**Hand-over after the visit to the hobby distributor**

Their club pilots fly aerobatics and want a kit-built, radio-controlled helicopter of the 90 size: glow engine, flybar head, sold without main blades. They'll take 1,500 kits a year and expect a run of five years.

**Pilots already own, so it must fit:**
- 15 cm³ helicopter engine: 2.2 kW at 15,000 rpm, lug holes on 52 x 25 mm, 5/16-24 crank, side exhaust with its muffler
- 685 mm blades, about 180 g each, 14 mm root, M5 bolt; they want about 1,900 rpm at full engine speed
- standard 40 x 20 mm servos on 4.8 V
- a starter wand with a 6 mm hexagon

**What they ask for:**
- No longer than 1.65 m with the main blades off, for the car.
- At most 5.2 kg dry, without main blades.
- At least 500 cm³ of fuel.
- 10 degrees of collective pitch each way, with full cyclic still available.
- If the engine stops in the air, the pilot must be able to land it and still steer the tail.
- Balance within 15 mm of the main rotor's axis with blades on, tank full or empty.
- Starting at the field with the body on.
- Engine out for service without disturbing the rotor or the tail.

It lives on grass, in exhaust oil and methanol fuel, at 0 to 35 °C.

**Money:** our own parts and bought hardware should stay under 230 euros a kit, without engine, muffler and radio. The distributor won't move on the shop price.

**Us:** we are a model-kit maker. We pack parts and have nobody to assemble them, so the customer builds it with hex keys, spanners, a screwdriver, adhesive and a bench vice. We can't cut bevel gears, and buying them in has always hurt.

---

**What the numbers ask**

- Engine torque is 2,200 W / 1,571 rad/s = 1.4 N m. From 15,000 to 1,900 rpm needs about 7.9 : 1, so the mast carries 11 N m. I design for a peak of 12.5.
- A 180 g blade with its centre about 0.4 m out pulls 0.18 x 199² x 0.4 = 2.9 kN.
- 1,900 rpm shakes the structure at 32 Hz.

**Design decisions**

1. **Where the tail goes.** The blade bolts stand 92 mm from the mast, so 685 mm blades sweep 777. A tail rotor of 135 mm radius and a 30 mm gap put the tail shaft at 777 + 135 + 30 = 942 mm. A longer boom would still fit the car, but it moves weight aft.

2. **Crank upright, one gear stage.** A crank lying fore and aft needs bevel gears. Two spur stages need another shaft and its bearings. With the crank upright, 12 teeth drive 95 at module 1: 7.92 : 1 on 53.5 mm centres. The pinion is shifted by +0.3, just over the 0.298 that keeps 12 teeth free of undercut. The gear is 96 mm across and the upper frames only 30, so it runs out through windows in them. The pinion is case-hardened steel and the gear acetal, to run dry.

3. **Clutch and starting.** A hardened steel clutch with two spring shoes meets a phenolic liner at an estimated 4,700 rpm. A 6 mm shaft runs up through the hollow pinion from a one-way bearing in the clutch to a hexagon socket under the canopy's hatch. A remote socket on the right frame, below the canopy's edge, heats the plug.

4. **Freewheel between gear and mast.** If the tail were driven from the gear, it would stop with the engine. So the tail pulley is bolted to the mast with the freewheel's hardened sleeve, and the spinning rotor keeps driving the tail. The roller clutch holds 20.5 N m against 12.5. One M4 shank bolt carries the torque into the 10 mm mast: 12.5 / 0.010 = 1,250 N on each 12.6 mm² section, or 100 MPa.

5. **Belt to the tail.** A shaft drive needs two bevel pairs, which trade and price rule out. A 3 mm pitch belt from 72 to 15 teeth gives 4.8 : 1, about 9,100 rpm, and makes its quarter turn inside the boom. Its corners reach 8.5 mm from the middle; the tube's inside radius is 10.3. The boom slides aft to tighten it.

6. **Two moulded side frames.** Flat plates cost little to tool, but need separate spacers, servo mounts and boom clamps. Over 7,500 kits, moulds in glass-filled nylon pay better, and their ribbed nests place the bearing blocks for a customer without jigs. The frames are 30 mm wide above, round boom and mast, and 70 below, round the engine. Ribbed portals over the gear windows hold the upper mast bearing. I estimate the head's sway at 41 Hz, against the rotor's 32.

7. **Rotor head.** The 8 mm spindle floats in two rubber dampers. Each grip has two ball bearings and a thrust bearing for the 2.9 kN. The flybar's seesaw passes through the hub below the spindle. Hub and yoke are 7075; the grips are 6061.

8. **Three servos on the swashplate.** Separate collective and cyclic servos need a mechanical mixer. Three at 120 degrees leave mixing to the transmitter.
   - Travel: 9 mm of slide gives asin(9 / 47) = 11 degrees of pitch. Full 12-degree tilt adds 39 x sin 12 = 8.1 mm at the outer balls. The 23 mm bellcranks give that 17.1 mm in about 50 degrees, the rods' lean included.
   - Force: I estimate up to 2 N m of twist per blade, or 2 / 0.047 = 43 N each and 85 N together. The servos push 0.9 / 0.023 = 39 N each, 117 N at stall, but only about 39 N for long.
   - Guide: a pin in an upright slot keeps the outer ring from turning. At full negative pitch and full tilt the pin's top stands 9 + 75 x tan 12 + 1.2 = 26 mm above the ring's middle height of 305, so at 331 mm from the ground. A guide that ended at 326 would let it out, and should the pin land beside the slot, the controls would jam. So the slot runs to 334 and is closed above. The flybar, tilted by its full 22 degrees, comes down there to 386 - 75 x tan 22 - 6 = 350 mm, which is 12 above the guide's top.

9. **Tail pitch.** A servo under the boom works a pushrod, a lever and a slider. I estimate 0.06 N m in the hover and 0.15 at 30 degrees; the servo gives 0.35 at stall and about 0.12 for long.

10. **Cooling.** In a hover there is no airstream from forward flight to cool the cylinder. A 58 mm fan on the crank blows through a scroll into a cowl round head and barrel.

11. **Engine out downward.** Engine, mount, fan, clutch and cowl form one unit that slides up between rails to a stop. Four M4 screws a side hold the mount, and one tapping screw a side the cowl.

12. **Fuel and balance.** The tank fills the room behind the engine, from the mast aft. Its half kilogram of fuel, centred about 70 mm aft, shifts the balance by about 6 mm. The 290 g battery sits 321 mm ahead of the mast, against the tail. The tank's wall is drawn 2.5 mm thick, because blowing thins it: of 1.5 mm, only about 0.4 might be left at the worst spot, and a split there would spill fuel near the hot muffler. By the same measure 2.5 mm leaves 0.4 x 2.5 / 1.5 = 0.7 mm. That costs about 40 g and 45 cm³.

**How the pieces are made**

- *Injection moulded, glass-filled nylon:* frames, radio tray, fan, shroud, cowl, paddles, tail case, tail grips and blades. Walls are drafted; holes across the pull are drilled.
- *Injection moulded, plain nylon:* struts and ball links, which must give, and the fins.
- *Moulded acetal:* main gear, whose teeth are then hobbed true to its bore, and the two pulleys.
- *Blown polyethylene:* canopy and tank. *Formed polycarbonate:* window.
- *Turned or milled aluminium:* bearing blocks, engine mount, fan, gear and centre hubs, blade grips, swashplate rings, pitch and mixing arms.
- *Turned and ground steel:* mast, spindle, sleeve, tail shaft, starter shaft and pinion.
- *Tube:* boom, braces, skids and pushrod.
- *Pressed silicone:* exhaust deflector.
- *Bought:* engine, muffler, radio, belt, bearings, freewheel, ball studs and screws.

**Leads and hoses**

- Battery, switch and receiver feed five servos and the gyro. With all servos stalled the radio draws 6.4 A; the switch takes 8. The receiver's two supply plugs are rated 3 A each, so such a stall may last only a moment.
- Leads from aft run in clips outside the right frame.
- One silicone hose feeds the carburettor; another brings muffler pressure to the tank.

**Order of assembly**

1. Screw blocks, clutch bell and roller bracket into the right frame; add the tank.
2. Build boom, belt and tail; lay them in and close the left frame.
3. Slide gear, sleeve and pulley in from the left. Push the mast down through them and bolt it.
4. Slide the engine unit up from below.
5. Add landing gear, braces, servos, swashplate and head.
6. Fit muffler, tray, radio and canopy.

For engine service, the canopy, muffler, landing gear, throttle rod with its ball stud on the engine, fuel hose and glow leads come off first.

**Check against the brief**

No tank may go into a kit until it has passed a leak test under pressure. The first ones must also be cut open and measured, as the 0.7 mm at the worst spot is an estimate.

- Engine, blades, servos, wand: met in size. The mount is drilled on 52 x 25 mm. The grip slot is 14.2 mm for the 14 mm root, its bolt hole 5.1. Servo openings are 40.9 x 20.5, the starter's hexagon 6.1.
- Rotor speed: met, 1,895 rpm.
- Length: met, 1,487 mm over the tail rotor, of 1,650 allowed.
- Mass: met by estimate, at 4.3 to 4.7 kg against 5.2; the first kit must be weighed.
- Fuel: met, about 570 cm³ as drawn for the 500 asked: 684 outside, less 113 of wall.
- Pitch: 11 degrees with full cyclic by geometry. Servo force to be tested, but by my sums hard collective is missed for long: 39 N against 85. Each servo would need 85 x 0.023 / 3 = 0.65 N m lasting, about 2 at stall.
- Holding full tail pitch: missed, 0.12 N m lasting against 0.15. The servo would need 0.45 at stall.
- Both stay open: we must ask the distributor whether the pilots own such servos for 4.8 V. Switch and plugs must then be sized for their current.
- Landing without engine: freewheel and tail drive provide for it; to be flown.
- Balance: to be tested. I estimate 10 mm aft with blades and a full tank, 4 with an empty one.
- Starting with the body on: met; the wand goes in through the hatch, and the glow socket lies below the canopy.
- Engine out: met; rotor and tail stay put.
- Grass, oil, fuel and 0 to 35 °C: to be tested.
- Customer's tools: not met yet. The elevator arm's spring pin goes in between the closed frames, out of a vice's reach; a screw must replace it, or it must go in earlier.
- Cost: not costed. Our parts and the bought hardware must be priced against the 230 euros before release. Moulded frames, belt drive and single gear stage serve it.

**Trade-offs I accept**

- The lower pinion bearing lasts only about 330 hours at full power, by estimate.
- The canopy must come off to change the glow plug.
- There is no fuse, since a blown one would drop the helicopter.

design.py (build123d, millimetres) builds the pieces and their assembly, and ends with product, the parts list, where each made piece names the folder of its shop programs. Its other words: bodies: what moves as one, the first standing still; joins: how the copies of a body hold; joints: a tree, each at 0 in the pose drawn; stops: copies that meet at the end of a range; loops: pins that close a linkage; couples: gears, screws, belts and cables; cables: drawn only; order: each copy with the way it comes from, and how far; show: about six seconds of the product at work; yearly: how many are made in a year; spec: the ratings, loads, sizes and flows of such a product; drives: what moves each axis; balances: it walks, flies, swims or balances. Part 1 of 5:

FILE: design.py
"""A 90-size glow helicopter with a flybar head, as its kit builds it: without main blades.

x runs aft, y to the helicopter's right, z up; the mast stands on the z axis.
"""

import math
from bisect import bisect
from collections import defaultdict, namedtuple
from contextlib import contextmanager
from functools import cache
from itertools import accumulate

from build123d import *


# ---------------------------------------------------------------- Main sizes
MAST_D = 10
BOOM_D = 22.225
BOOM_Z = 225
SWASH_Z = 305
FLYBAR_Z = 386
SPINDLE_Z = 418
TAIL_X = 942
TAIL_Y = 50
MODULE, GEAR_TEETH, PINION_TEETH, TOOTH_SHIFT = 1, 95, 12, 0.3
CRANK_X = -MODULE * (GEAR_TEETH + PINION_TEETH) / 2
BELT_PITCH, DRIVE_TEETH, TAIL_TEETH = 3, 72, 15  # HTD 3M
NARROW, WIDE, WALL = 15, 35, 2.5  # half widths of the upper and the lower frame, and its wall
DRAFT = 0.6
LEAD = 0.3  # chamfer of turned edges and of seats

X, Y, Z = Vector(1, 0, 0), Vector(0, 1, 0), Vector(0, 0, 1)
SIDES = (-1, 1)  # left, right
SIDE_NAME = {-1: "left", 1: "right"}
HALF_TURNS = (0, 180)

# Metric threads: pitch (M7 is fine) and clearance hole
PITCH = {2: 0.4, 2.5: 0.45, 3: 0.5, 4: 0.7, 5: 0.8, 7: 0.5}
CLEAR = {2: 2.2, 2.5: 2.7, 3: 3.2, 4: 4.3, 5: 5.3}


# ---------------------------------------------------------------- Features that many pieces share
Bore = namedtuple("Bore", "kind d at way depth through", defaults=[False])  # kind: drill, flat, ream or tap
Round = namedtuple("Round", "outside inside", defaults=[()])  # (diameter, z) corners, z rising; a third number is the radius of an arc that ends there, negative in a fillet


def frame_at(at, way, x_way=None):
    """The place whose z axis points along way."""
    return Plane(origin=Vector(at), z_dir=Vector(way), x_dir=x_way).location


def polar(radius, degrees, centre=(0, 0)):
    return centre[0] + radius * math.cos(math.radians(degrees)), centre[1] + radius * math.sin(math.radians(degrees))


def tap_drill_depth(hole):
    return hole.depth + 3 * PITCH[hole.d]


def hole_tool(hole):
    """What a drilled, reamed or tapped hole takes away."""
    r, depth = hole.d / 2, hole.depth
    if hole.through or hole.kind in ("flat", "ream"):
        foot = [(r, depth), (0, depth)]
    elif hole.kind == "tap":
        core, deep = r - PITCH[hole.d] / 2, tap_drill_depth(hole)
        foot = [(r, depth), (core, depth), (core, deep), (0, deep + 0.6 * core)]
    else:
        foot = [(r, depth), (0, depth + 0.6 * r)]
    mouth = [(r + LEAD, 0), (r, LEAD)] if hole.kind == "ream" else [(r, 0)]
    outline = Wire.make_polygon([(u, 0, v) for u, v in [(0, 0), *mouth, *foot]])
    return frame_at(hole.at, hole.way) * Solid.revolve(Face(outline), 360, Axis.Z)


def drill(holes):
    if holes:
        add([hole_tool(hole) for hole in holes], mode=Mode.SUBTRACT)


def chamfered(shape):
    """The outside and the bore of a turned piece, with its square edges and the mouths of its bore chamfered."""
    low, high = shape.outside[0][1], shape.outside[-1][1]
    bore = list(shape.inside) or [(0, low), (0, high)]
    ring = [(p, 0) for p in shape.outside] + [(p, 1) for p in reversed(bore)]
    contours = ([], [])
    for k, (point, side) in enumerate(ring):
        before, here, after = (Vector(p[0] / 2, p[1]) for p in (ring[k - 1][0], point, ring[(k + 1) % len(ring)][0]))
        u, v = here - before, after - here
        if point[0] and len(point) == 2 and (not side or point[1] in (low, high)) and min(u.length, v.length) > 2.2 * LEAD and u.normalized().cross(v.normalized()).Z > 0.999:
            contours[side].extend((round(2 * p.X, 3), round(p.Y, 3)) for p in (here - u.normalized() * LEAD, here + v.normalized() * LEAD))
        else:
            contours[side].append(point)
    return contours[0], contours[1][::-1]


def turn(shape):
    """Revolves a turned piece about z."""
    outside, bore = chamfered(shape)
    ring = outside + bore[::-1]
    with BuildSketch(Plane.XZ) as half:
        with BuildLine():
            for start, end in zip(ring, ring[1:] + ring[:1]):
                a, b = (start[0] / 2, start[1]), (end[0] / 2, end[1])
                if len(end) == 3:
                    RadiusArc(a, b, -end[2])
                elif a != b:
                    Line(a, b)
        make_face()
    revolve(half.sketch, Axis.Z)


def turned(shape, holes=()):
    with BuildPart() as piece:
        turn(shape)
        drill(holes)
    return piece.part


def tube(outside, bore, length, low=0):
    return Round([(outside, low), (outside, low + length)], [(bore, low), (bore, low + length)])


def outline(corners, radius=0, inset=0):
    """A polygon in the xy plane with round corners, moved in by inset; a third number is that corner's own radius."""
    points = [Vector(c[0], c[1]) for c in corners]
    hand = math.copysign(1, sum(a.cross(b).Z for a, b in zip(points, points[1:] + points[:1])))
    bends = []
    for k, corner in enumerate(corners):
        u, v = (points[k] - points[k - 1]).normalized(), (points[(k + 1) % len(points)] - points[k]).normalized()
        angle = math.atan2(u.cross(v).Z, u.dot(v))
        tip = points[k] + Z.cross(u + v) * (hand * inset / (1 + u.dot(v)))
        r = corner[2] if len(corner) > 2 else radius
        r = r and max(r - inset * math.copysign(1, angle * hand), 0.3)
        leg = r * math.tan(abs(angle) / 2)
        bends.append((tip - u * leg, tip + (v - u).normalized() * (r / math.cos(angle / 2) - r), tip + v * leg))
    edges = []
    for (start, middle, end), following in zip(bends, bends[1:] + bends[:1]):
        if (end - start).length > 1e-6:
            edges.append(Edge.make_three_point_arc(start, middle, end))
        edges.append(Edge.make_line(end, following[0]))
    return Wire(edges)


def window(x0, y0, x1, y1):
    return [(x0, y0), (x1, y0), (x1, y1), (x0, y1)]


def across(corners):
    """A half outline and its mirror image."""
    return [(-y, *rest) for y, *rest in corners[::-1]] + corners


def slab(corners, z0, z1, radius=0, inset=0, plane=Plane.XY):
    return Solid.extrude(plane * Pos(0, 0, z0) * Face(outline(corners, radius, inset)), plane.z_dir * (z1 - z0))


def lean(height, draft=DRAFT):
    return abs(height) * math.tan(math.radians(draft))


def drafted(corners, z0, z1, radius=0, inset=0, plane=Plane.XY, draft=DRAFT):
    """A prism that has its full size at z0 and narrows toward z1."""
    ends = [(z0, inset), (z1, inset + lean(z1 - z0, draft))]
    return Solid.make_loft([plane * Pos(0, 0, z) * outline(corners, radius, shrink) for z, shrink in ends], ruled=True)


def two_way(corners, half, radius=0, inset=0, plane=Plane.XY, draft=DRAFT):
    """A prism that is drafted to both sides of its middle plane."""
    levels = [(-half, inset + lean(half, draft)), (0, inset), (half, inset + lean(half, draft))]
    return Solid.make_loft([plane * Pos(0, 0, z) * outline(corners, radius, shrink) for z, shrink in levels], ruled=True)


def peg(centre, d, z0, z1, draft=DRAFT):
    """A round boss or core pin that has diameter d at z0 and narrows toward z1."""
    plane = Plane((*centre, z0), x_dir=X, z_dir=Z * math.copysign(1, z1 - z0))
    if not draft:
        return Solid.make_cylinder(d / 2, abs(z1 - z0), plane)
    return Solid.make_cone(d / 2, d / 2 - lean(z1 - z0, draft), abs(z1 - z0), plane)


def rod(start, end, d):
    run = Vector(end) - Vector(start)
    return Solid.make_cylinder(d / 2, run.length, Plane(Vector(start), z_dir=run))


def hexagon(centre, across):
    return [polar(across / math.sqrt(3), 60 * k, centre) for k in range(6)]


def lever(eyes):
    """The outline of a lever whose round eyes (x, y, diameter) are joined to the first by tangents."""
    hub = eyes[0]
    with BuildSketch() as plan:
        for x, y, d in eyes:
            with Locations((x, y)):
                Circle(d / 2)
        for x, y, d in eyes[1:]:
            heading = math.degrees(math.atan2(y - hub[1], x - hub[0]))
            spread = math.degrees(math.acos((hub[2] - d) / 2 / math.hypot(x - hub[0], y - hub[1])))
            Polygon(polar(hub[2] / 2, heading - spread, hub), polar(d / 2, heading - spread, (x, y)),
                    polar(d / 2, heading + spread, (x, y)), polar(hub[2] / 2, heading + spread, hub), align=None)
    return plan.sketch


# ---------------------------------------------------------------- Standard parts
CAP_HEADS = {2: (3.8, 1.5), 2.5: (4.5, 2), 3: (5.5, 2.5), 4: (7, 3), 5: (8.5, 4)}  # ISO 4762: head, key
LOCK_NUTS = {3: (5.5, 2.4, 4), 4: (7, 3.2, 5), 5: (8, 4.7, 6.2)}  # ISO 10511: across flats, hexagon's height, height
STUD_NUT = (5, 2)  # ISO 4032 M2.5
SHANKS = {(4, 26): 18, (4, 30): 22, (5, 32): 22.5}  # class 12.9 bolts that work in shear: diameter and length, and the plain shank
PAN_HEADS = {2.2: (4.2, 1.8), 2.9: (5.5, 2.4)}
BEARINGS = {"683": (3, 7, 3), "684": (4, 9, 4), "685": (5, 11, 5), "686": (6, 13, 5), "688": (8, 16, 5), "6800": (10, 19, 5), "6900": (10, 22, 6),
            "6805": (25, 37, 7), "F683": (3, 7, 3), "MR126": (6, 12, 4), "MF117": (7, 11, 3)}  # bore, outside, width
FLANGES = {"F683": (8.1, 0.8), "MF117": (12.2, 0.6)}  # diameter, width
THRUST_BEARINGS = {"F6-12M": (6, 12, 4.5), "F8-16M": (8, 16, 5)}
SHIM, PRESS, BOND = 0.5, 0.01, 0.02  # BOND: the play of a seat that is fixed with retaining compound
PIVOT_D = BEARINGS["683"][1] + BOND  # the seat of a metal lever's or a roller's two bearings
SPRING_PIN_D, SPRING_PIN_L = 2, 10
YOKE_PIN = (4, 20)
RINGS = {"Shim 3": (3, 4.5, SHIM), "Shim 4": (4, 5.5, SHIM), "Shim 5": (5, 6.8, SHIM), "Shim 6": (6, 7.8, SHIM), "Shim 8": (8, 10.5, SHIM), "Shim 16": (16, 21, SHIM),
         "Spacer 3": (3, 4.5, 2), "Bush 2x3.2": (2, 3, 3.2), "Bush 2x8": (2, 3, 8), "Bush 2.5x11": (2.5, 3.3, 11), "Bush 3x18.5": (3, 4.5, 18.5), "Spacer 3x1.5": (3, 4.5, 1.5),
         "Stop ring": (5.98, 8, 3), "Spacer 5x4": (5, 6.8, 4), "Spacer 5x14.5": (5, 6.8, 14.5), "Damper washer": (8, 12, 1), "Belt washer": (5.3, 18, 1), "Thick washer": (3.2, 7.8, 1),
         "Washer M3": (3.2, 7, 0.5), "Washer M4": (4.3, 9, 0.8), "Washer M5": (5.3, 10, 1)}
PIVOT_WASHER = RINGS["Washer M3"][2]  # where a lever's pivot stands on nylon, a washer spreads the bolt's load from the shim
BALL_D, BALL_H, STUD_THREAD = 5, 4.4, 3.2  # the ball studs: ball, its centre above the seat, length of the M2.5 thread
STUD_D, LONG_THREAD = 2.5, 5  # a stud in plastic has the long thread; in a servo's horn it goes through, into a nut
GUIDE_PIN_D, GUIDE_PIN_L = 2.4, 41
# Standard servo, 40 x 20: the ears' underside is z = 0, the output is the z axis
SERVO_L, SERVO_W, SERVO_EARS, SERVO_EAR_T, SERVO_UP, SERVO_DOWN, SERVO_AXIS = 40.4, 20, 54.5, 2.5, 10, 26.7, 10.1
SERVO_MID = SERVO_AXIS - SERVO_L / 2
SERVO_HOLES = [(SERVO_MID + dx, dy) for dx in (-24.75, 24.75) for dy in (-5, 5)]
SERVO_LEAD = (SERVO_AXIS, 0, 4 - SERVO_DOWN)
HORN_R, HORN_TOP, HORN_T = 13, 16.6, 2.5
TAPPING_PILOT = 2.3


def make_cap_screw(d, length):
    head, key = CAP_HEADS[d]
    with BuildPart() as screw:
        turn(Round([(0.77 * d, -length), (d, 0.12 * d - length), (d, 0), (head - 0.1, 0), (head, 0.05), (head, 0.9 * d), (0.9 * head, d)]))
        add(slab(hexagon((0, 0), key), 0.45 * d, d), mode=Mode.SUBTRACT)
    return screw.part


def make_set_screw(d, length):
    with BuildPart() as screw:
        turn(Round([(0.77 * d, -length), (d, 0.12 * d - length), (d, -0.1), (d - 0.2, 0)]))
        add(slab(hexagon((0, 0), d / 2), -0.4 * d, 0), mode=Mode.SUBTRACT)
    return screw.part


def make_tapping_screw(d, length):
    head, high = PAN_HEADS[d]
    with BuildPart() as screw:
        turn(Round([(0.2 * d, -length), (d, 0.8 * d - length), (d, 0), (head - 0.1, 0), (head, 0.05), (head, 0.58 * high), (0.66 * head, high)]))
        with Locations((0, 0, high)):
            Box(0.5 * head, 0.12 * head, high, mode=Mode.SUBTRACT)
            Box(0.12 * head, 0.5 * head, high, mode=Mode.SUBTRACT)
    return screw.part


def make_lock_nut(d):
    across, body, high = LOCK_NUTS[d]
    with BuildPart() as nut:
        add(slab(hexagon((0, 0), across), 0, body))
        add(peg((0, 0), 0.95 * across, body, high, 14))
        Hole(d / 2)
    return nut.part


def make_stud_nut():
    across, high = STUD_NUT
    with BuildPart() as nut:
        add(slab(hexagon((0, 0), across), 0, high))
        Hole(STUD_D / 2)
    return nut.part


def make_spring_pin(d=SPRING_PIN_D, length=SPRING_PIN_L):
    """ISO 8752, as it sits in its hole; it runs down from z = 0."""
    with BuildPart() as pin:
        turn(Round([(0.8 * d, -length), (d, 0.2 * d - length), (d, -0.2 * d), (0.8 * d, 0)], [(0.6 * d, -length), (0.6 * d, 0)]))
        add(slab(window(-0.06 * d, -d, 0.06 * d, 0), -length, 0), mode=Mode.SUBTRACT)
    return pin.part


def make_ring(bore, outside, length):
    """A washer, shim, spacer or plain sleeve."""
    with BuildPart() as ring:
        with BuildSketch():
            Circle(outside / 2)
            Circle(bore / 2, mode=Mode.SUBTRACT)
        extrude(amount=length)
    return ring.part


def pin(d, length):
    return Round([(0.8 * d, 0), (d, 0.1 * d), (d, length - 0.1 * d), (0.8 * d, length)])


def make_pin(d, length):
    return turned(pin(d, length))


def cross_hole(across, z, angle=0):
    """A spring pin's hole through something round that lies along z."""
    return Bore("drill", SPRING_PIN_D, (*polar(across / 2, angle), z), polar(-1, angle), across, True)


def make_inner_ring(name):
    bore, outside, width = BEARINGS[name]
    land = bore + 0.32 * (outside - bore)
    return turned(Round([(land, 0), (land, width)], [(bore + 0.3, 0), (bore, 0.15), (bore, width - 0.15), (bore + 0.3, width)]))


def make_outer_ring(name):
    bore, outside, width = BEARINGS[name]
    shield, land = bore + 0.32 * (outside - bore) + 0.1, outside - 0.32 * (outside - bore)
    rim, thick = FLANGES.get(name, (0, 0))
    top = [(outside, width - thick), (rim, width - thick), (rim, width)] if rim else [(outside, width - 0.15), (outside - 0.3, width)]
    return turned(Round([(outside - 0.3, 0), (outside, 0.15), *top],
                        [(land, 0), (land, 0.3), (shield, 0.3), (shield, width - 0.3), (land, width - 0.3), (land, width)]))


def make_threaded_rod(d, length):
    return turned(Round([(d, -length), (d, 0)]))


def make_thrust_washer(name):
    """The housing washer of a thrust ball bearing."""
    bore, outside, width = THRUST_BEARINGS[name]
    return turned(tube(outside, bore + 0.3, 0.3 * width))


def make_thrust_race(name):
    """Its ball cage and shaft washer."""
    bore, outside, width = THRUST_BEARINGS[name]
    return turned(Round([(outside - 1, 0.3 * width), (outside - 1, 0.7 * width), (outside - 0.3, 0.7 * width), (outside - 0.3, width)], [(bore, 0.3 * width), (bore, width)]))


def make_ball_stud(thread=STUD_THREAD, pin=0):
    with BuildPart() as stud:
        add(rod((0, 0, -thread), (0, 0, 0), STUD_D))
        add(slab(hexagon((0, 0), 4), 0, 1))
        add(rod((0, 0, 1), (0, 0, BALL_H + pin), GUIDE_PIN_D))
        with Locations((0, 0, BALL_H)):
            Sphere(BALL_D / 2)
    return stud.part


def make_servo_case():
    with BuildPart() as case:
        add(slab(window(SERVO_AXIS - SERVO_L, -SERVO_W / 2, SERVO_AXIS, SERVO_W / 2), -SERVO_DOWN, SERVO_UP, 1))
        add(slab(window(SERVO_MID - SERVO_EARS / 2, -SERVO_W / 2, SERVO_MID + SERVO_EARS / 2, SERVO_W / 2), 0, SERVO_EAR_T, 1.6))
        add([peg((0, 0), 13, SERVO_UP, SERVO_UP + 1.6, 0), peg((-8, 0), 10, SERVO_UP, SERVO_UP + 1.6, 0)])
        add([peg(at, CLEAR[3], 0, SERVO_EAR_T, 0) for at in SERVO_HOLES] + [peg((0, 0), 6, SERVO_UP - 4, SERVO_UP + 1.6, 0)], mode=Mode.SUBTRACT)
    return case.part


def make_servo_horn(arms):
    """The output spline with its horn of one or two arms and the horn's screw."""
    tips = [(0, HORN_R), (0, -HORN_R)][:arms]
    with BuildPart() as horn:
        add([peg((0, 0), 5.9, SERVO_UP - 4, SERVO_UP + 2, 0), peg((0, 0), 9, SERVO_UP + 2, HORN_TOP, 0), peg((0, 0), 5.4, HORN_TOP, HORN_TOP + 1.5, 10)])
        extrude(Pos(0, 0, HORN_TOP) * lever([(0, 0, 9), *((x, y, 6) for x, y in tips)]), -HORN_T)
        with Locations(*tips):
            Hole(STUD_D / 2 + 0.05)
    return horn.part


def make_cable_tie(hose, width=2.5):
    """A tie drawn tight into a hose, with its head on top."""
    d = hose - 0.4
    with BuildPart() as tie:
        Cylinder(d / 2 + 1, width)
        add(slab(window(-2.2, d / 2, 2.2, d / 2 + 3.5), -width / 2, width / 2, 0.5))
        Hole(d / 2)
    return tie.part


# ---------------------------------------------------------------- Canopy and window
SIDE_VIEW = Plane.XZ  # a sketch on it is (x, z), and its normal points to the left
CANOPY_WALL, WINDOW_WALL = 1.2, 0.8
# x, half width, bottom, top, fullness above and below, height of the widest line
CANOPY_ROWS = [
    (-409, 3.5, 119, 127, 2, 2, 123), (-398, 10.5, 113, 140, 2, 2, 122), (-385, 17, 107, 153, 2, 2, 121),
    (-364, 25, 98, 169, 2.1, 2.1, 120), (-328, 37, 85, 195, 2.2, 2.3, 120), (-288, 47, 73, 220, 2.3, 2.5, 121), (-248, 54, 63, 241, 2.4, 2.8, 125),
    (-206, 58, 56, 257, 2.6, 3.2, 134), (-171, 60, 53, 268, 2.9, 3.5, 146), (-143, 61, 52, 275, 3.2, 3.5, 158), (-121, 61, 52, 282, 3.4, 3.5, 168),
    (-100, 61, 52, 291, 3.6, 3.5, 178), (-78, 61, 52, 301, 4, 3.5, 187), (-56, 60, 52, 307, 4.8, 3.5, 195), (-25, 60, 52, 311, 6, 3.5, 204),
    (10, 59, 52, 312, 6.5, 3.5, 210), (50, 58, 52, 312, 6.5, 3.5, 214), (94, 56, 52, 306, 6, 3.5, 216)]
# Swellings of the flanks: x, how far they stand out, and the heights of their foot, lower shoulder, crest and top
CHEEK_ROWS = [(-318, 0, 106, 113, 115, 122), (-280, 3, 103, 112, 114, 123), (-245, 6.5, 99, 108, 111, 127), (-229, 8, 84, 103, 109, 129),
              (-214, 9.5, 56, 84, 107, 131), (-198, 11, 30, 60, 106, 133), (-150, 16, 20, 50, 102, 138), (-110, 16, 20, 50, 100, 140)]  # ahead of the muffler
STRAKE_ROWS = [(-266, 0, 76, 82, 84, 91), (-245, 3, 68, 79, 84, 91), (-222, 5, 60, 74, 84, 91), (-200, 5, 58, 72, 84, 91)]
BLISTER_ROWS = [(-33, 0, 200, 207, 210, 218), (-23, 3.5, 196, 204, 212, 222), (14, 6, 186, 196, 219, 234), (94, 7, 180, 192, 238, 260)]  # over the main gear
CANOPY_TRIM = [(-154, 20), (-152, 126, 10), (-17, 154, 10), (9, 192, 40), (65, 248, 20), (83, 308, 40), (83, 340), (140, 340), (140, 20)]
CANOPY_HATCH = [(-66, -30, 22), (0, -44, 30), (120, -40), (120, 40), (0, 44, 30), (-66, 30, 22)]  # seen from above: room for the swashplate
WINDOW_EDGE = [(-392, 200), (-337, 140, 6), (-195, 145, 6), (-136, 241, 6), (-212, 300), (-392, 300)]
WINDOW_OPENING = [(-425, 250), (-332, 151, 10), (-201, 155, 10), (-149, 239, 10), (-279, 340), (-425, 340)]
WINDOW_SCREWS = [(-334, 145.5), (-266, 148), (-198, 150.5), (-170, 194), (-143, 240)]
CROWN_SCREWS = (-360, -176)
CANOPY_POSTS = [(-85, 257), (-216, 134)]
GROMMET_HOLE, GROMMET_LIP = 8, 1.8


def row_at(rows, x):
    """The row at x, on curves that pass through the given rows and never overshoot them."""
    rates = [[(v - u) / (b[0] - a[0]) for u, v in zip(a, b)] for a, b in zip(rows, rows[1:])]
    slopes = [rates[0], *([2 * p * q / (p + q) if p * q > 0 else 0 for p, q in zip(a, b)] for a, b in zip(rates, rates[1:])), rates[-1]]
    k = min(max(bisect([row[0] for row in rows], x) - 1, 0), len(rows) - 2)
    h = rows[k + 1][0] - rows[k][0]
    t = (x - rows[k][0]) / h
    return [(1 + 2 * t) * (1 - t) ** 2 * a + t * (1 - t) ** 2 * h * p + t * t * (3 - 2 * t) * b + t * t * (t - 1) * h * q
            for a, b, p, q in zip(rows[k], rows[k + 1], slopes[k], slopes[k + 1])]


def eased(t):
    t = min(max(t, 0), 1)
    return t * t * (3 - 2 * t)


def flank(x, points=64):
    """Points on the right half of the canopy's section at x, from keel to crown."""
    _, half, bottom, top, above, below, mid = row_at(CANOPY_ROWS, x)
    swellings = [row_at(rows, x) for rows in (CHEEK_ROWS, STRAKE_ROWS, BLISTER_ROWS) if rows[0][0] < x < rows[-1][0]]
    fine = []
    for k in range(-300, 301):
        high, power = (top - mid, above) if k > 0 else (mid - bottom, below)
        across, up = math.cos(k * math.pi / 600), math.sin(k * math.pi / 600)
        reach = (abs(across) ** power + abs(up) ** power) ** (-1 / power)
        fine.append(Vector(x, (half - min(0.03 * high, 0.1 * half) * abs(up * reach)) * across * reach, mid + high * up * reach))
    run = [0, *accumulate((b - a).length for a, b in zip(fine, fine[1:]))]
    spots = [(bisect(run, s := run[-1] * k / points) - 1, s) for k in range(1, points)]
    plain = [fine[0], *(fine[i] + (fine[i + 1] - fine[i]) * ((s - run[i]) / (run[i + 1] - run[i])) for i, s in spots), fine[-1]]
    swell = lambda z: max([0] + [out * eased((z - foot) / (low - foot)) * eased((up - z) / (up - crest)) for _, out, foot, low, crest, up in swellings])
    return [Vector(x, p.Y * (1 + swell(p.Z) / half), p.Z) for p in plain]


@cache
def canopy_body(wall=0):
    """The canopy as it is blown, made smaller all round by wall: one loft through its sections."""
    nose, tail, count = CANOPY_ROWS[0][0], CANOPY_ROWS[-1][0], 60
    stations = [nose + wall + (tail - nose) * k / count for k in range(count + 1)]
    sections = []
    for x in stations:
        here, ahead, through = flank(x), flank(x + 0.5), []
        for k, point in enumerate(here):
            along = Y * (1 if k == 0 else -1) if k in (0, len(here) - 1) else (here[k + 1] - here[k - 1]).normalized()
            outward = along.cross(X)
            through.append(point - outward * wall * math.hypot(1, min((ahead[k] - point).dot(outward) / 0.5, 1.5)))
        step, marks = (through[1] - through[0]).length, list(range(len(through)))
        halves = [Edge.make_spline([Vector(x, side * p.Y, p.Z) for p in through], [Y * side * step, Y * -side * step], parameters=marks, scale=False) for side in SIDES]
        sections.append(Wire(halves))
    return Solid.make_loft(sections)


def right_through(corners, radius=0, inset=0):
    return slab(corners, -100, 100, radius, inset, SIDE_VIEW)


@cache
def on_hull(x, z, side):
    """Where the canopy's flank lies at x and z, and the way that it faces there."""
    hits = canopy_body().find_intersection_points(Axis((x, 0, z), Y))
    point, normal = max(hits, key=lambda hit: side * hit[0].Y)
    return point, normal * math.copysign(1, normal.Y * side)


@cache
def on_crown(x):
    point, normal = max(canopy_body().find_intersection_points(Axis((x, 0.01, 0), Z)), key=lambda hit: hit[0].Z)
    return Vector(x, 0, point.Z), Vector(normal.X / normal.Z, 0, 1).normalized()


def window_seats():
    return [on_hull(x, z, side) for side in SIDES for x, z in WINDOW_SCREWS] + [on_crown(x) for x in CROWN_SCREWS]


def window_holes(d):
    return [Bore("drill", d, point + normal * 2, -normal, 5, True) for point, normal in window_seats()]


def canopy_holes():
    return window_holes(1.6) + [Bore("drill", GROMMET_HOLE, on_hull(x, z, side)[0] + Y * side * 2, -Y * side, 6, True) for side in SIDES for x, z in CANOPY_POSTS]


def make_canopy():
    with BuildPart() as canopy:
        add(canopy_body())
        add(right_through(CANOPY_TRIM), mode=Mode.SUBTRACT)
        add(canopy_body(CANOPY_WALL), mode=Mode.SUBTRACT)
        add(right_through(WINDOW_OPENING), mode=Mode.SUBTRACT)
        add(slab(CANOPY_HATCH, SWASH_Z - 30, SWASH_Z + 30), mode=Mode.SUBTRACT)
        drill(canopy_holes())
    return canopy.part


def make_window():
    with BuildPart() as pane:
        add(canopy_body(-WINDOW_WALL - 0.03))
        add(right_through(WINDOW_EDGE), mode=Mode.INTERSECT)
        add(canopy_body(-0.03), mode=Mode.SUBTRACT)
        drill(window_holes(2.4))
    return pane.part


# ---------------------------------------------------------------- Engine and muffler (bought)
ENGINE_Z = 88  # the cylinder's axis; the engine's origin lies where it meets the crank's
CASE_D, LUG_T, LUG_HOLES = 40, 7, [(y, z) for y in (-26, 26) for z in (-12.5, 12.5)]  # 90-size helicopter engine, holes on 52 x 25
CRANK_D, CRANK_PITCH = 7.94, 1.058  # 5/16-24
DRIVE_FACE = 58
PORT_X, PORT_Y, PORT_BOLTS = -44.5, 20, (-17, 17)
CARB = (-34, 40)
HEAD_X, HEAD_TOP, GLOW_TIP = -66, -88, -84
GLOW_WELL = 13  # takes the glow plug's 8 mm socket wrench
MUFFLER_Y, MUFFLER_D, OUTLET_D = -62, 43, 14
MUFFLER_FRONT, MUFFLER_REAR, OUTLET_END = -146, 61, 82
MUFFLER_BEADS = (-103, -59, -40, 5)
NIPPLE_AT = Vector(-36, MUFFLER_Y + 13, ENGINE_Z + 25)  # the tip of the pressure nipple
DEFLECTOR_X, DEFLECTOR_KNEE, DEFLECTOR_ANGLE, DEFLECTOR_LEG, DEFLECTOR_D, DEFLECTOR_WALL = 70, 29, 33, 62, 16, 2


def make_crankcase():
    with BuildPart() as case:
        turn(Round([(36, -26), (CASE_D, -22), (CASE_D, 20), (32, 24), (26, DRIVE_FACE - 4.3)]))
        add(slab(window(-LUG_T, -30.5, 0, 30.5), -18, 18, 1))
        add(rod((-10, 0, 0), (HEAD_X, 0, 0), 35))
        add([rod((x, 0, 0), (x - 1.4, 0, 0), 46) for x in range(-30, HEAD_X, -4)])
        add(slab(window(PORT_X - 8, -21, PORT_X + 8, 21), -PORT_Y - 3, PORT_Y + 3, 3, plane=SIDE_VIEW))
        add(slab(window(PORT_X - 9, -22, PORT_X + 9, 22), PORT_Y, 30, plane=SIDE_VIEW), mode=Mode.SUBTRACT)  # the exhaust face
        x, z = CARB
        add([rod((0, 0, z), (x - 16, 0, z), 17), rod((x, -14, z), (x, 14, z), 20), rod((x, -14, z), (x, -24, z), 9), rod((x, -24, z), (x, -31, z), 6.5)])
        add(rod((x, -21, z), (x + 13, -21, z), 3.5))  # fuel nipple
        drill([Bore("flat", 15.1, (0, 0, DRIVE_FACE), -Z, 38), Bore("flat", 12.1, (x, 14, z), -Y, 24), Bore("flat", 11, (x - 16, 0, z), X, 8),
               Bore("flat", 11, (PORT_X, -PORT_Y, 0), Y, 8)])
        drill([Bore("flat", CLEAR[4], (-LUG_T, y, z), X, LUG_T) for y, z in LUG_HOLES])
        drill([Bore("flat", CLEAR[3], (PORT_X, -30, z), Y, 60) for z in PORT_BOLTS])
    return case.part


def make_cylinder_head():
    with BuildPart() as head:
        add(rod((HEAD_X, 0, 0), (HEAD_TOP, 0, 0), 48))
        add([slab(window(HEAD_TOP, y - 1.3, HEAD_X - 6, y + 1.3), -30, 30) for y in (-18, -13.5, -9, 9, 13.5, 18)], mode=Mode.SUBTRACT)
        add(rod((HEAD_X - 8, 0, 0), (HEAD_TOP, 0, 0), GLOW_WELL), mode=Mode.SUBTRACT)
        add(slab(hexagon((0, 0), 8), HEAD_X - 12, HEAD_X - 8, plane=Plane.YZ))  # glow plug, 1/4-32
        add(rod((HEAD_X - 12, 0, 0), (GLOW_TIP, 0, 0), 2))
    return head.part


def make_crankshaft():
    return turned(Round([(15, 20), (15, DRIVE_FACE - 4), (26, DRIVE_FACE - 4), (26, DRIVE_FACE), (CRANK_D, DRIVE_FACE), (CRANK_D, DRIVE_FACE + 19)]))


def make_crank_nut():
    with BuildPart() as nut:
        add(slab(hexagon((0, 0), 12), 0, 6.5))
        Hole(CRANK_D / 2)
    return nut.part


def make_throttle_barrel():
    """Along z from the engine's middle plane; its arm points along y."""
    top = THROTTLE_ARM_Y
    with BuildPart() as barrel:
        turn(Round([(12, -10), (12, 16), (7, 16), (7, top)]))
        extrude(Pos(0, 0, top) * lever([(0, 0, 10), (0, HORN_R, 6)]), -STUD_THREAD)
        with Locations((0, HORN_R)):
            Hole(STUD_D / 2)
    return barrel.part


def make_muffler():
    """Its origin is the middle of the exhaust flange."""
    start, reach, wall = CRANK_X + PORT_X, MUFFLER_Y + PORT_Y, 0.9
    front, rear, end, r = MUFFLER_FRONT - start, MUFFLER_REAR - start, OUTLET_END - start, MUFFLER_D / 2
    beads = [p for x in MUFFLER_BEADS for p in ((x - start - 2, r), (x - start - 1, r + 0.6), (x - start + 1, r + 0.6), (x - start + 2, r))]
    skin = [(front - 4, 0), (front - 4, 12), (front, r), *beads, (rear, r), (rear + 6, 11), (rear + 7, OUTLET_D / 2), (end, OUTLET_D / 2), (end, 0)]
    room = [(front - 3, 0), (front - 3, 11.5), (front + 1, r - wall), (90, r - wall), (90, 6), (91, 6), (91, r - wall), (rear - 1, r - wall), (rear + 6, 5.5), (end, 5.5), (end, 0)]
    half_section = lambda points: Pos(0, reach, 0) * Face(outline(points))
    with BuildPart() as muffler:
        revolve(half_section(skin), Axis((0, reach, 0), X))
        add(slab(window(-7.5, -11, 7.5, 11), 0, -reach, 6, plane=SIDE_VIEW))
        add(slab(window(-8, -21, 8, 21), 0, 7, 3, plane=SIDE_VIEW))
        add(rod((NIPPLE_AT.X - start, reach, 0), NIPPLE_AT - Vector(start, -PORT_Y, ENGINE_Z), 3.5))
        revolve(half_section(room), Axis((0, reach, 0), X), mode=Mode.SUBTRACT)
        add(slab(window(-5.5, -9, 5.5, 9), 0, -reach, 4, plane=SIDE_VIEW), mode=Mode.SUBTRACT)
        drill([Bore("flat", 3, (0, 0, z), -Y, 7) for z in PORT_BOLTS])
    return muffler.part


def deflector_pipe(d, beyond=0):
    """A bent round bar along the deflector's middle line, in the xy plane."""
    way = Vector(*polar(1, -DEFLECTOR_ANGLE))
    with BuildLine() as path:
        FilletPolyline((-beyond, 0), (DEFLECTOR_KNEE, 0), Vector(DEFLECTOR_KNEE, 0) + way * (DEFLECTOR_LEG + beyond), radius=12)
    return Solid.sweep(Face(Wire.make_circle(d / 2, Plane.YZ.offset(-beyond))), path.wire())


def make_deflector():
    with BuildPart() as deflector:
        add(deflector_pipe(DEFLECTOR_D))
        add(rod((0, 0, 0), (15, 0, 0), OUTLET_D + 2 * DEFLECTOR_WALL))
        add([deflector_pipe(DEFLECTOR_D - 2 * DEFLECTOR_WALL), rod((0, 0, 0), (OUTLET_END - DEFLECTOR_X, 0, 0), OUTLET_D - 0.2)], mode=Mode.SUBTRACT)
    return deflector.part


MOUNT_L, MOUNT_H, MOUNT_SCREWS = 27, 46, [(x, z) for x in (9, 21.5) for z in (-18, 18)]
INNER = WIDE - WALL
MOUNT_HOLES = ([Bore("tap", 4, (0, y, z), X, 10.5) for y, z in LUG_HOLES]
               + [Bore("tap", 4, (x, side * INNER, z), -Y * side, 9) for side in SIDES for x, z in MOUNT_SCREWS])


def make_engine_mount(holes=MOUNT_HOLES):
    with BuildPart() as mount:
        add(slab(window(0, -INNER, MOUNT_L, INNER), -MOUNT_H / 2, MOUNT_H / 2, 0.4))
        Cylinder(CASE_D / 2 + 1.5, MOUNT_H, mode=Mode.SUBTRACT)
        drill(holes)
    return mount.part


GLOW_CAP_D, GLOW_CAP_L = 6, 9
GLOW_CAP = Round([(GLOW_CAP_D, 0), (GLOW_CAP_D, GLOW_CAP_L)], [(1.99, 0), (1.99, 4), (0, 4), (0, GLOW_CAP_L)])
GLOW_SOCKET_SCREWS = (-9, 9)


def make_glow_socket():
    """A flange with a dummy plug, which a glow driver takes as it does the engine's own."""
    with BuildPart() as post:
        add([slab(window(-12.5, -5, 12.5, 5), 0, 1.5, 3), slab(hexagon((0, 0), 8), 5, 9)])
        add([peg((0, 0), 7, 1.5, 5, 0), peg((0, 0), 2, 9, 15, 0)])
        with Locations(*[(x, 0) for x in GLOW_SOCKET_SCREWS]):
            Hole(1.2)
    return post.part


# ---------------------------------------------------------------- Fan, shroud and clutch
FAN_Z = ENGINE_Z + DRIVE_FACE
FAN_HUB_D, FAN_HUB_H, FAN_FLANGE_D, FAN_SEAT, NUT_SEAT = 28, 26, 41, 4, 9
FAN_D, FAN_H, FAN_DISC, FAN_BLADES = 58, 19.5, 2.5, 12  # its disc lies under the hub's flange
FAN_SCREWS = [polar(17.3, 45 + 90 * k) for k in range(4)]
CLUTCH_SCREWS = [polar(11, 45 + 90 * k) for k in range(4)]
FAN_HUB = Round([(FAN_FLANGE_D, 0), (FAN_FLANGE_D, FAN_SEAT), (FAN_HUB_D, FAN_SEAT), (FAN_HUB_D, FAN_HUB_H)], [(8, 0), (8, NUT_SEAT), (17, NUT_SEAT), (17, FAN_HUB_H)])
FAN_HUB_HOLES = ([Bore("tap", 3, (*at, FAN_SEAT), -Z, FAN_SEAT, True) for at in FAN_SCREWS] + [Bore("tap", 3, (*at, FAN_HUB_H), -Z, 7) for at in CLUTCH_SCREWS])
CLUTCH_Z, CLUTCH_D, CLUTCH_T, SHOE_GAP = FAN_Z + FAN_HUB_H, 44, 7, 0.2
SLIT_R, SLIT_W, SLIT_ARC = 16.6, 3.4, 145
SHOE_NECK, NECK_HOLE = 1.4, 6.35  # each shoe bends at its neck: it meets the liner at about 4700 rpm, and the two carry 4 N m at 15000
STARTER_D, STARTER_L = 6, 87
CLUTCH = Round([(16.95, -4), (16.95, 0), (CLUTCH_D, 0), (CLUTCH_D, CLUTCH_T), (14, CLUTCH_T), (14, CLUTCH_T + 1)], [(10 - 2 * PRESS, -4), (10 - 2 * PRESS, CLUTCH_T + 1)])
CLUTCH_HOLES = ([Bore("drill", CLEAR[3], (*at, CLUTCH_T), -Z, CLUTCH_T, True) for at in CLUTCH_SCREWS]
                + [Bore("drill", NECK_HOLE, (*polar((CLUTCH_D - NECK_HOLE) / 2 - SHOE_NECK, half), CLUTCH_T), -Z, CLUTCH_T, True) for half in HALF_TURNS])
BELL_D, BELL_BORE, LINER_H, BELL_DEEP, BELL_H = 50, 46.5, 8, 12, 25
PILOT_L, PILOT_BORE_L = 4, 4.5  # the pinion's plain pilot centres the bell; its M10 x 1 thread only holds it
BELL = Round([(BELL_D, 0), (BELL_D, BELL_DEEP + 1), (BELL_D - 3, BELL_DEEP + 2.5), (17, BELL_DEEP + 2.5), (17, BELL_H)],
             [(BELL_BORE, 0), (BELL_BORE, LINER_H), (BELL_BORE - 1, LINER_H), (BELL_BORE - 1, BELL_DEEP), (10, BELL_DEEP), (10, BELL_H)])
LINER = tube(BELL_BORE - 0.06, CLUTCH_D + 2 * SHOE_GAP, LINER_H)
PINION_Z, PINION_W, PINION_THREAD, JOURNAL_L = CLUTCH_Z + BELL_H, 14, 12.5, 22.5
PINION_TIP = MODULE * (PINION_TEETH + 2 + 2 * TOOTH_SHIFT)
PINION = Round([(10, -PINION_THREAD), (10, -PILOT_L - 2), (8.6, -PILOT_L - 2), (8.6, -PILOT_L), (10 - BOND, -PILOT_L), (10 - BOND, 0), (PINION_TIP, 0), (PINION_TIP, PINION_W),
                (10 - BOND, PINION_W), (10 - BOND, PINION_W + JOURNAL_L)], [(6.4, -PINION_THREAD), (6.4, PINION_W + JOURNAL_L)])
COUPLING_D, COUPLING_H, COUPLING_PIN = 12.5, 22, 6.5
COUPLING = Round([(8.2, 0), (8.2, 1), (COUPLING_D, 1), (COUPLING_D, COUPLING_H)], [(STARTER_D, 0), (STARTER_D, COUPLING_H)])
COUPLING_HOLES = [cross_hole(COUPLING_D, COUPLING_PIN, 90)]
STARTER_HEX, STARTER_HEX_DEEP = 6, 8  # the starter wand's 6 mm hexagon
# The air comes in between the shroud's top and the bell. A scroll that widens from the left side round to the right leads it forward,
# and down into the cowl, which fits closely round the head and the barrel and lets it out below.
SHROUD_WALL, SHROUD_LOW, SHROUD_TOP, SHROUD_FRONT, SHROUD_BACK, SCROLL_REAR, SCROLL_Y, DUCT_Y = 1.5, -FAN_DISC, 19.5, -92, -59, 38, 44.5, 26.5
COWL_TOP, COWL_FOOT, COWL_REAR, COWL_LIP = 29, -16, -27, 24.5  # about the engine's origin
SHROUD_FOOT = COWL_TOP + 0.3 - DRIVE_FACE
SHROUD_SIDE = [(SHROUD_FRONT, SHROUD_FOOT), (SHROUD_BACK, SHROUD_FOOT), (SHROUD_BACK, SHROUD_LOW, 4), (SCROLL_REAR + 5, SHROUD_LOW), (SCROLL_REAR + 5, SHROUD_TOP), (SHROUD_FRONT, SHROUD_TOP, 18)]
SCROLL = {-1: [(-58, DUCT_Y, 10), (-26, 19, 2), (-10, INNER, 14), (SCROLL_REAR, INNER, INNER - 0.1)],
          1: [(-58, DUCT_Y, 10), (-28, SCROLL_Y, 30), (SCROLL_REAR, SCROLL_Y, SCROLL_Y - 0.1)]}  # each half seen from above
SHROUD_SCREWS = [(31.5, 8), (-76, -6)]
COWL_SCREW, COWL_BOSS = (-76, 20), 7
COWL_NOTCHES = {-1: (11, 24), 1: (4, 21)}  # half width and top of the gaps for the exhaust flange and for its screws
GLOW_NOTCH = GLOW_WELL / 2 + 0.5  # half width and top of the gap that the glow plug is changed through


def make_fan():
    with BuildPart() as fan:
        Cylinder(FAN_D / 2, FAN_DISC, align=(Align.CENTER, Align.CENTER, Align.MIN))
        blade = drafted([(21, -0.9), (28.3, -3.9), (28.5, -2), (21.6, 0.9)], FAN_DISC, FAN_H)
        add([Rot(0, 0, 360 * k / FAN_BLADES) * blade for k in range(FAN_BLADES)])
        add(peg((0, 0), FAN_FLANGE_D + 4, FAN_DISC, FAN_DISC + 1.5, 0))
        add(peg((0, 0), FAN_FLANGE_D + 0.1, FAN_DISC, FAN_DISC + 1.5, 0), mode=Mode.SUBTRACT)
        Hole(FAN_HUB_D / 2)
        with Locations(*FAN_SCREWS):
            Hole(CLEAR[3] / 2)
    return fan.part


def slit_path(turn_by):
    """The slit that frees one shoe: its blind end, its knee and its mouth."""
    return polar(SLIT_R, turn_by), polar(SLIT_R, turn_by + SLIT_ARC), polar(CLUTCH_D / 2 + SLIT_W, turn_by + SLIT_ARC)


def make_clutch():
    with BuildPart() as clutch:
        turn(CLUTCH)
        for half in HALF_TURNS:
            _, knee, mouth = slit_path(half)
            with BuildSketch():
                SlotArc(CenterArc((0, 0), SLIT_R, half, SLIT_ARC), SLIT_W)
                SlotCenterPoint((Vector(knee) + Vector(mouth)) / 2, mouth, SLIT_W)
            extrude(amount=CLUTCH_T, mode=Mode.SUBTRACT)
        drill(CLUTCH_HOLES)
    return clutch.part


def gear_outline(teeth, shift, backlash):
    """Involute teeth of 20 degrees; one tooth points along x."""
    pitch_r, pressure = MODULE * teeth / 2, math.radians(20)
    base, tip, root = pitch_r * math.cos(pressure), pitch_r + MODULE * (1 + shift), pitch_r - MODULE * (1.25 - shift)
    involute = lambda angle: math.tan(angle) - angle
    thickness = MODULE * (math.pi / 2 + 2 * shift * math.tan(pressure)) - backlash
    half = lambda r: math.degrees(thickness / 2 / pitch_r + involute(pressure) - involute(math.acos(min(base / r, 1))))
    low, step, edges = root + 0.3 * MODULE, 360 / teeth, []
    foot = half(low) + math.degrees(0.2 * MODULE / root)
    for k in range(teeth):
        rise, fall = ([polar(r, k * step + hand * half(r)) for r in (low, (low + tip) / 2, tip)] for hand in SIDES)
        edges += [Edge.make_line(polar(root, k * step - foot), rise[0]), Edge.make_three_point_arc(*rise), Edge.make_line(rise[2], fall[2]),
                  Edge.make_three_point_arc(*fall[::-1]), Edge.make_line(fall[0], polar(root, k * step + foot)),
                  Edge.make_line(polar(root, k * step + foot), polar(root, (k + 1) * step - foot))]
    return Face(Wire(edges))


PINION_BACKLASH = 0.06


def make_pinion():
    with BuildPart() as pinion:
        turn(PINION)
        gaps = Face(Wire.make_circle(PINION_TIP)) - gear_outline(PINION_TEETH, TOOTH_SHIFT, PINION_BACKLASH)
        extrude(gaps, PINION_W, dir=Z, mode=Mode.SUBTRACT)
    return pinion.part


def make_starter_coupling():
    with BuildPart() as coupling:
        turn(COUPLING)
        add(slab(hexagon((0, 0), STARTER_HEX + 0.1), COUPLING_H - STARTER_HEX_DEEP, COUPLING_H), mode=Mode.SUBTRACT)
        drill(COUPLING_HOLES)
    return coupling.part


def shroud_body(side, inset=0):
    """A half of the duct, as it lies in its mould: x as in the helicopter, y up, z outward."""
    open_foot = [(x, y - 3 * inset * (y == SHROUD_FOOT), *rest) for x, y, *rest in SHROUD_SIDE]
    with BuildPart() as body:
        add(drafted(open_foot, 0, SCROLL_Y + 1, inset=inset))
        add(slab([(-120, -10), (-120, DUCT_Y), *SCROLL[side], (SCROLL_REAR, -10)], -120, 120, inset=inset, plane=SIDE_VIEW), mode=Mode.INTERSECT)
    return body.part


def shroud_room(side):
    """The air's way, with the intake over the fan; the fan comes in through the floor, and its disc closes the hole."""
    return [shroud_body(side, SHROUD_WALL), rod((0, SHROUD_TOP - 4, 0), (0, SHROUD_TOP + 4, 0), 48), rod((0, SHROUD_LOW - 4, 0), (0, SHROUD_LOW + 4, 0), FAN_D + 1.5)]


def make_shroud(side):
    with BuildPart() as shroud:
        add(shroud_body(side))
        add([peg(at, 6.5, 10, INNER) for at in SHROUD_SCREWS])
        add(shroud_room(side) + [peg(at, TAPPING_PILOT, 5, INNER, 0) for at in SHROUD_SCREWS], mode=Mode.SUBTRACT)
        if side > 0:
            mirror(about=Plane.XY, mode=Mode.REPLACE)
    return shroud.part


def cowl_body(inset=0):
    return drafted(window(SHROUD_FRONT + 0.8, -DUCT_Y - 0.2, COWL_REAR, DUCT_Y + 0.2), COWL_FOOT, COWL_TOP - inset, 2, inset)


def on_cowl(side):
    """Where a screw from the frame enters the cowl."""
    return frame_at((COWL_SCREW[0], side * INNER, COWL_SCREW[1]), -Y * side)


def cowl_room():
    """The inside, and the gaps for the exhaust, its screws, the glow plug's wrench and the barrel."""
    notch = lambda middle, half, top: [(middle - half - 1, COWL_FOOT - 1), (middle + half + 1, COWL_FOOT - 1), (middle + half, top, 2), (middle - half, top, 2)]
    return [cowl_body(SHROUD_WALL), *(slab(notch(PORT_X, *COWL_NOTCHES[side]), -side * 20, -side * 30, plane=SIDE_VIEW) for side in SIDES),
            slab(notch(0, GLOW_NOTCH, GLOW_NOTCH), SHROUD_FRONT - 1, SHROUD_FRONT + 4, plane=Plane.YZ), slab(notch(0, DUCT_Y - 2.4, COWL_LIP), COWL_REAR - 4, COWL_REAR + 1, plane=Plane.YZ)]


COWL_HOLES = [Bore("drill", TAPPING_PILOT, (COWL_SCREW[0], side * INNER, COWL_SCREW[1]), -Y * side, COWL_BOSS + 3, True) for side in SIDES]


def make_cowl(holes=COWL_HOLES):
    """It slides on over the head, and comes out with the engine."""
    with BuildPart() as cowl:
        add(cowl_body())
        add([on_cowl(side) * peg((0, 0), 6.5, COWL_BOSS, 0) for side in SIDES])
        add(cowl_room(), mode=Mode.SUBTRACT)
        add(slab(window(SHROUD_FRONT + 3, 2 - DUCT_Y, SHROUD_BACK - SHROUD_WALL, DUCT_Y - 2), COWL_TOP - 3, COWL_TOP, 1), mode=Mode.SUBTRACT)
        drill(holes)
    return cowl.part


# ---------------------------------------------------------------- Mast, main gear, freewheel and bearing blocks
BETWEEN = NARROW - WALL  # half the room between the upper frames
BLOCK_L, BLOCK_H, BLOCK_SCREW_X = 32, 8, 12.5
LOW_BLOCK_Z, TOP_BLOCK_Z = 181.5, 258  # the faces that their bearings are flush with
PINION_BLOCK_Z, PINION_BLOCK_H, PINION_BLOCK_ROWS = PINION_Z + PINION_W, 32, (9, 28)
PINION_BEARINGS = {"6800": 22, "6900": 6}  # where their seats end; the 246 N of the teeth put 400 N on the 6900: 330 hours at full power
STARTER_Z, COUPLING_Z = CLUTCH_Z - 4, PINION_BLOCK_Z + PINION_BLOCK_H
STARTER_HOLES = [cross_hole(STARTER_D, COUPLING_Z + COUPLING_PIN - STARTER_Z, 90)]
MAST_Z, MAST_TOP, MAST_BORE = LOW_BLOCK_Z - 9.5, 370, 5.5
GEAR_BOLT_Z, HUB_BOLT_Z, CROSS_BOLT_D = 215, 361, 4  # the peak torque shears their plain shanks with 100 MPa
MAST = tube(MAST_D, MAST_BORE, MAST_TOP - MAST_Z)


def bolt_hole(across, z, angle):
    """A cross bolt's hole through something round that lies along z."""
    return cross_hole(across, z, angle)._replace(d=CROSS_BOLT_D + 0.1)


MAST_HOLES = [bolt_hole(MAST_D, GEAR_BOLT_Z - MAST_Z, 90), bolt_hole(MAST_D, HUB_BOLT_Z - MAST_Z, 0)]
SLEEVE_D, SLEEVE_L, SLEEVE_FLANGE = 16, 47.5, 2
SLEEVE = Round([(12.8, 0), (12.8, 0.6), (21, 0.6), (21, SLEEVE_FLANGE), (SLEEVE_D, SLEEVE_FLANGE), (SLEEVE_D, SLEEVE_L)], [(MAST_D + 0.03, 0), (MAST_D + 0.03, SLEEVE_L)])
SLEEVE_HOLES = [bolt_hole(SLEEVE_D, GEAR_BOLT_Z - LOW_BLOCK_Z, 90)]
FREEWHEEL_D, FREEWHEEL_L = 22, 26  # HFL1626, with a needle bearing at each end: 20.5 N m against a peak of 12.5
FREEWHEEL_BORE = FREEWHEEL_D - 3 * PRESS  # R6 in a hub whose bore is 0.6 of its outside, as the freewheel's maker asks for light alloy
GEAR_HUB_Z, GEAR_HUB_D, GEAR_FLANGE_D, GEAR_SEAT = LOW_BLOCK_Z + SLEEVE_FLANGE, 36, 50, 18.5
GEAR_SCREWS = [polar(21.5, 30 + 60 * k) for k in range(6)]
GEAR_HUB = Round([(GEAR_HUB_D, 0), (GEAR_HUB_D, GEAR_SEAT - 5), (GEAR_FLANGE_D, GEAR_SEAT - 5), (GEAR_FLANGE_D, GEAR_SEAT), (GEAR_HUB_D, GEAR_SEAT), (GEAR_HUB_D, FREEWHEEL_L)],
                 [(FREEWHEEL_BORE, 0), (FREEWHEEL_BORE, FREEWHEEL_L)])
GEAR_HUB_HOLES = [Bore("tap", 3, (*at, GEAR_SEAT), -Z, 5, True) for at in GEAR_SCREWS]
GEAR_W, GEAR_WEB, GEAR_RIM_D, GEAR_BACKLASH = 12, 3, 86, 0.24  # with the pinion's, the backlash allows 0.4 of run-out, warmth and error of the centres
GEAR_BORE = [Bore("ream", GEAR_HUB_D + 0.04, (0, 0, -GEAR_WEB / 2), Z, GEAR_WEB + 0.4)]
GEAR_Z = GEAR_HUB_Z + GEAR_SEAT + GEAR_WEB / 2

COLLAR_H, COLLAR_L = 7.5, TOP_BLOCK_Z - LOW_BLOCK_Z - SLEEVE_L - 0.2  # should its set screws slip under the lift, its tail stops on the sleeve
COLLAR = Round([(12.8, 0), (12.8, 0.7), (18, 0.7), (18, COLLAR_H), (12.8, COLLAR_H), (12.8, COLLAR_L)], [(MAST_D + 0.03, 0), (MAST_D + 0.03, COLLAR_L)])
COLLAR_SCREW = 4.1
COLLAR_HOLES = [Bore("tap", 4, (0, side * 9, COLLAR_SCREW), -Y * side, 5, True) for side in SIDES]
BELT_W, BELT_T, PULLEY_W = 6, 1.2, 8
DRIVE_R, TAIL_R = (teeth * BELT_PITCH / (2 * math.pi) - 0.38 for teeth in (DRIVE_TEETH, TAIL_TEETH))  # over the teeth
PULLEY_HUB_D, PULLEY_HUB_LOW = 23, GEAR_HUB_Z + FREEWHEEL_L + SHIM - BOOM_Z
PULLEY_HOLES = [bolt_hole(PULLEY_HUB_D + 1, GEAR_BOLT_Z - BOOM_Z, 90), Bore("ream", SLEEVE_D + 0.03, (0, 0, PULLEY_HUB_LOW), Z, PULLEY_W / 2 - PULLEY_HUB_LOW, True)]
ROLLER_D, ROLLER_X = 12, 48
ROLLER_Y = TAIL_R + BELT_T + ROLLER_D / 2
ROLLER = Round([(14.2, -4.4), (14.2, -3.4), (ROLLER_D, -3.4), (ROLLER_D, 3.4), (14.2, 3.4), (14.2, 4.4)], [(PIVOT_D, -4.4), (PIVOT_D, 4.4)])
BRACKET_TOP, BRACKET_T, BRACKET_SCREWS = BOOM_Z - 5, 7, (63, 72)
BRACKET_PLAN = [(-5, -19, 4), (5, -19, 4), (5, -BETWEEN, 2.1), (29, -BETWEEN, 1), (29, BETWEEN, 1), (5, BETWEEN, 2.1), (5, 19, 4), (-5, 19, 4)]
BRACKET_HOLES = ([Bore("tap", 3, (0, side * ROLLER_Y, 0), -Z, BRACKET_T, True) for side in SIDES]
                 + [Bore("tap", 3, (x - ROLLER_X, side * BETWEEN, -BRACKET_T / 2), -Y * side, 7) for side in SIDES for x in BRACKET_SCREWS])


def block_holes(rows):
    return [Bore("tap", 3, (x, side * BETWEEN, z), -Y * side, 7) for side in SIDES for x in (-BLOCK_SCREW_X, BLOCK_SCREW_X) for z in rows]


MAST_BLOCK_HOLES = block_holes([BLOCK_H / 2])
PINION_BLOCK_HOLES = block_holes(PINION_BLOCK_ROWS)
MAST_BLOCK_SEATS = [Bore("flat", 16.5, (0, 0, 0), Z, BLOCK_H, True), Bore("ream", 19, (0, 0, 0), Z, 5)]
PINION_BLOCK_SEATS = [Bore("drill", 11, (0, 0, 0), Z, PINION_BLOCK_H, True), Bore("flat", 16.5, (0, 0, 0), Z, PINION_BEARINGS["6800"] + 1.5),
                      *(Bore("ream", BEARINGS[size][1] + BOND, (0, 0, 0), Z, deep) for size, deep in PINION_BEARINGS.items()), Bore("ream", 13 + BOND, (0, 0, PINION_BLOCK_H), -Z, 5)]


def make_block(high, holes):
    with BuildPart() as block:
        add(slab(window(-BLOCK_L / 2, -BETWEEN, BLOCK_L / 2, BETWEEN), 0, high, 0.5))
        drill(holes)
    return block.part


def make_main_gear(holes=GEAR_BORE, backlash=GEAR_BACKLASH):
    with BuildPart() as gear:
        extrude(gear_outline(GEAR_TEETH, -TOOTH_SHIFT, backlash), GEAR_W / 2, both=True)
        for side in SIDES:
            add(peg((0, 0), GEAR_RIM_D, side * GEAR_W / 2, side * GEAR_WEB / 2, 3), mode=Mode.SUBTRACT)
        with BuildSketch(Plane.XY.offset(GEAR_WEB / 2)):
            with PolarLocations(35, 6):
                Rectangle(18, 1.8)
            Circle(27)
            Circle(25.2, mode=Mode.SUBTRACT)
        extrude(amount=2.5)
        with PolarLocations(35, 6, 30):
            Hole(5.5)
        with Locations(*GEAR_SCREWS):
            Hole(CLEAR[3] / 2)
        drill(holes)
    return gear.part
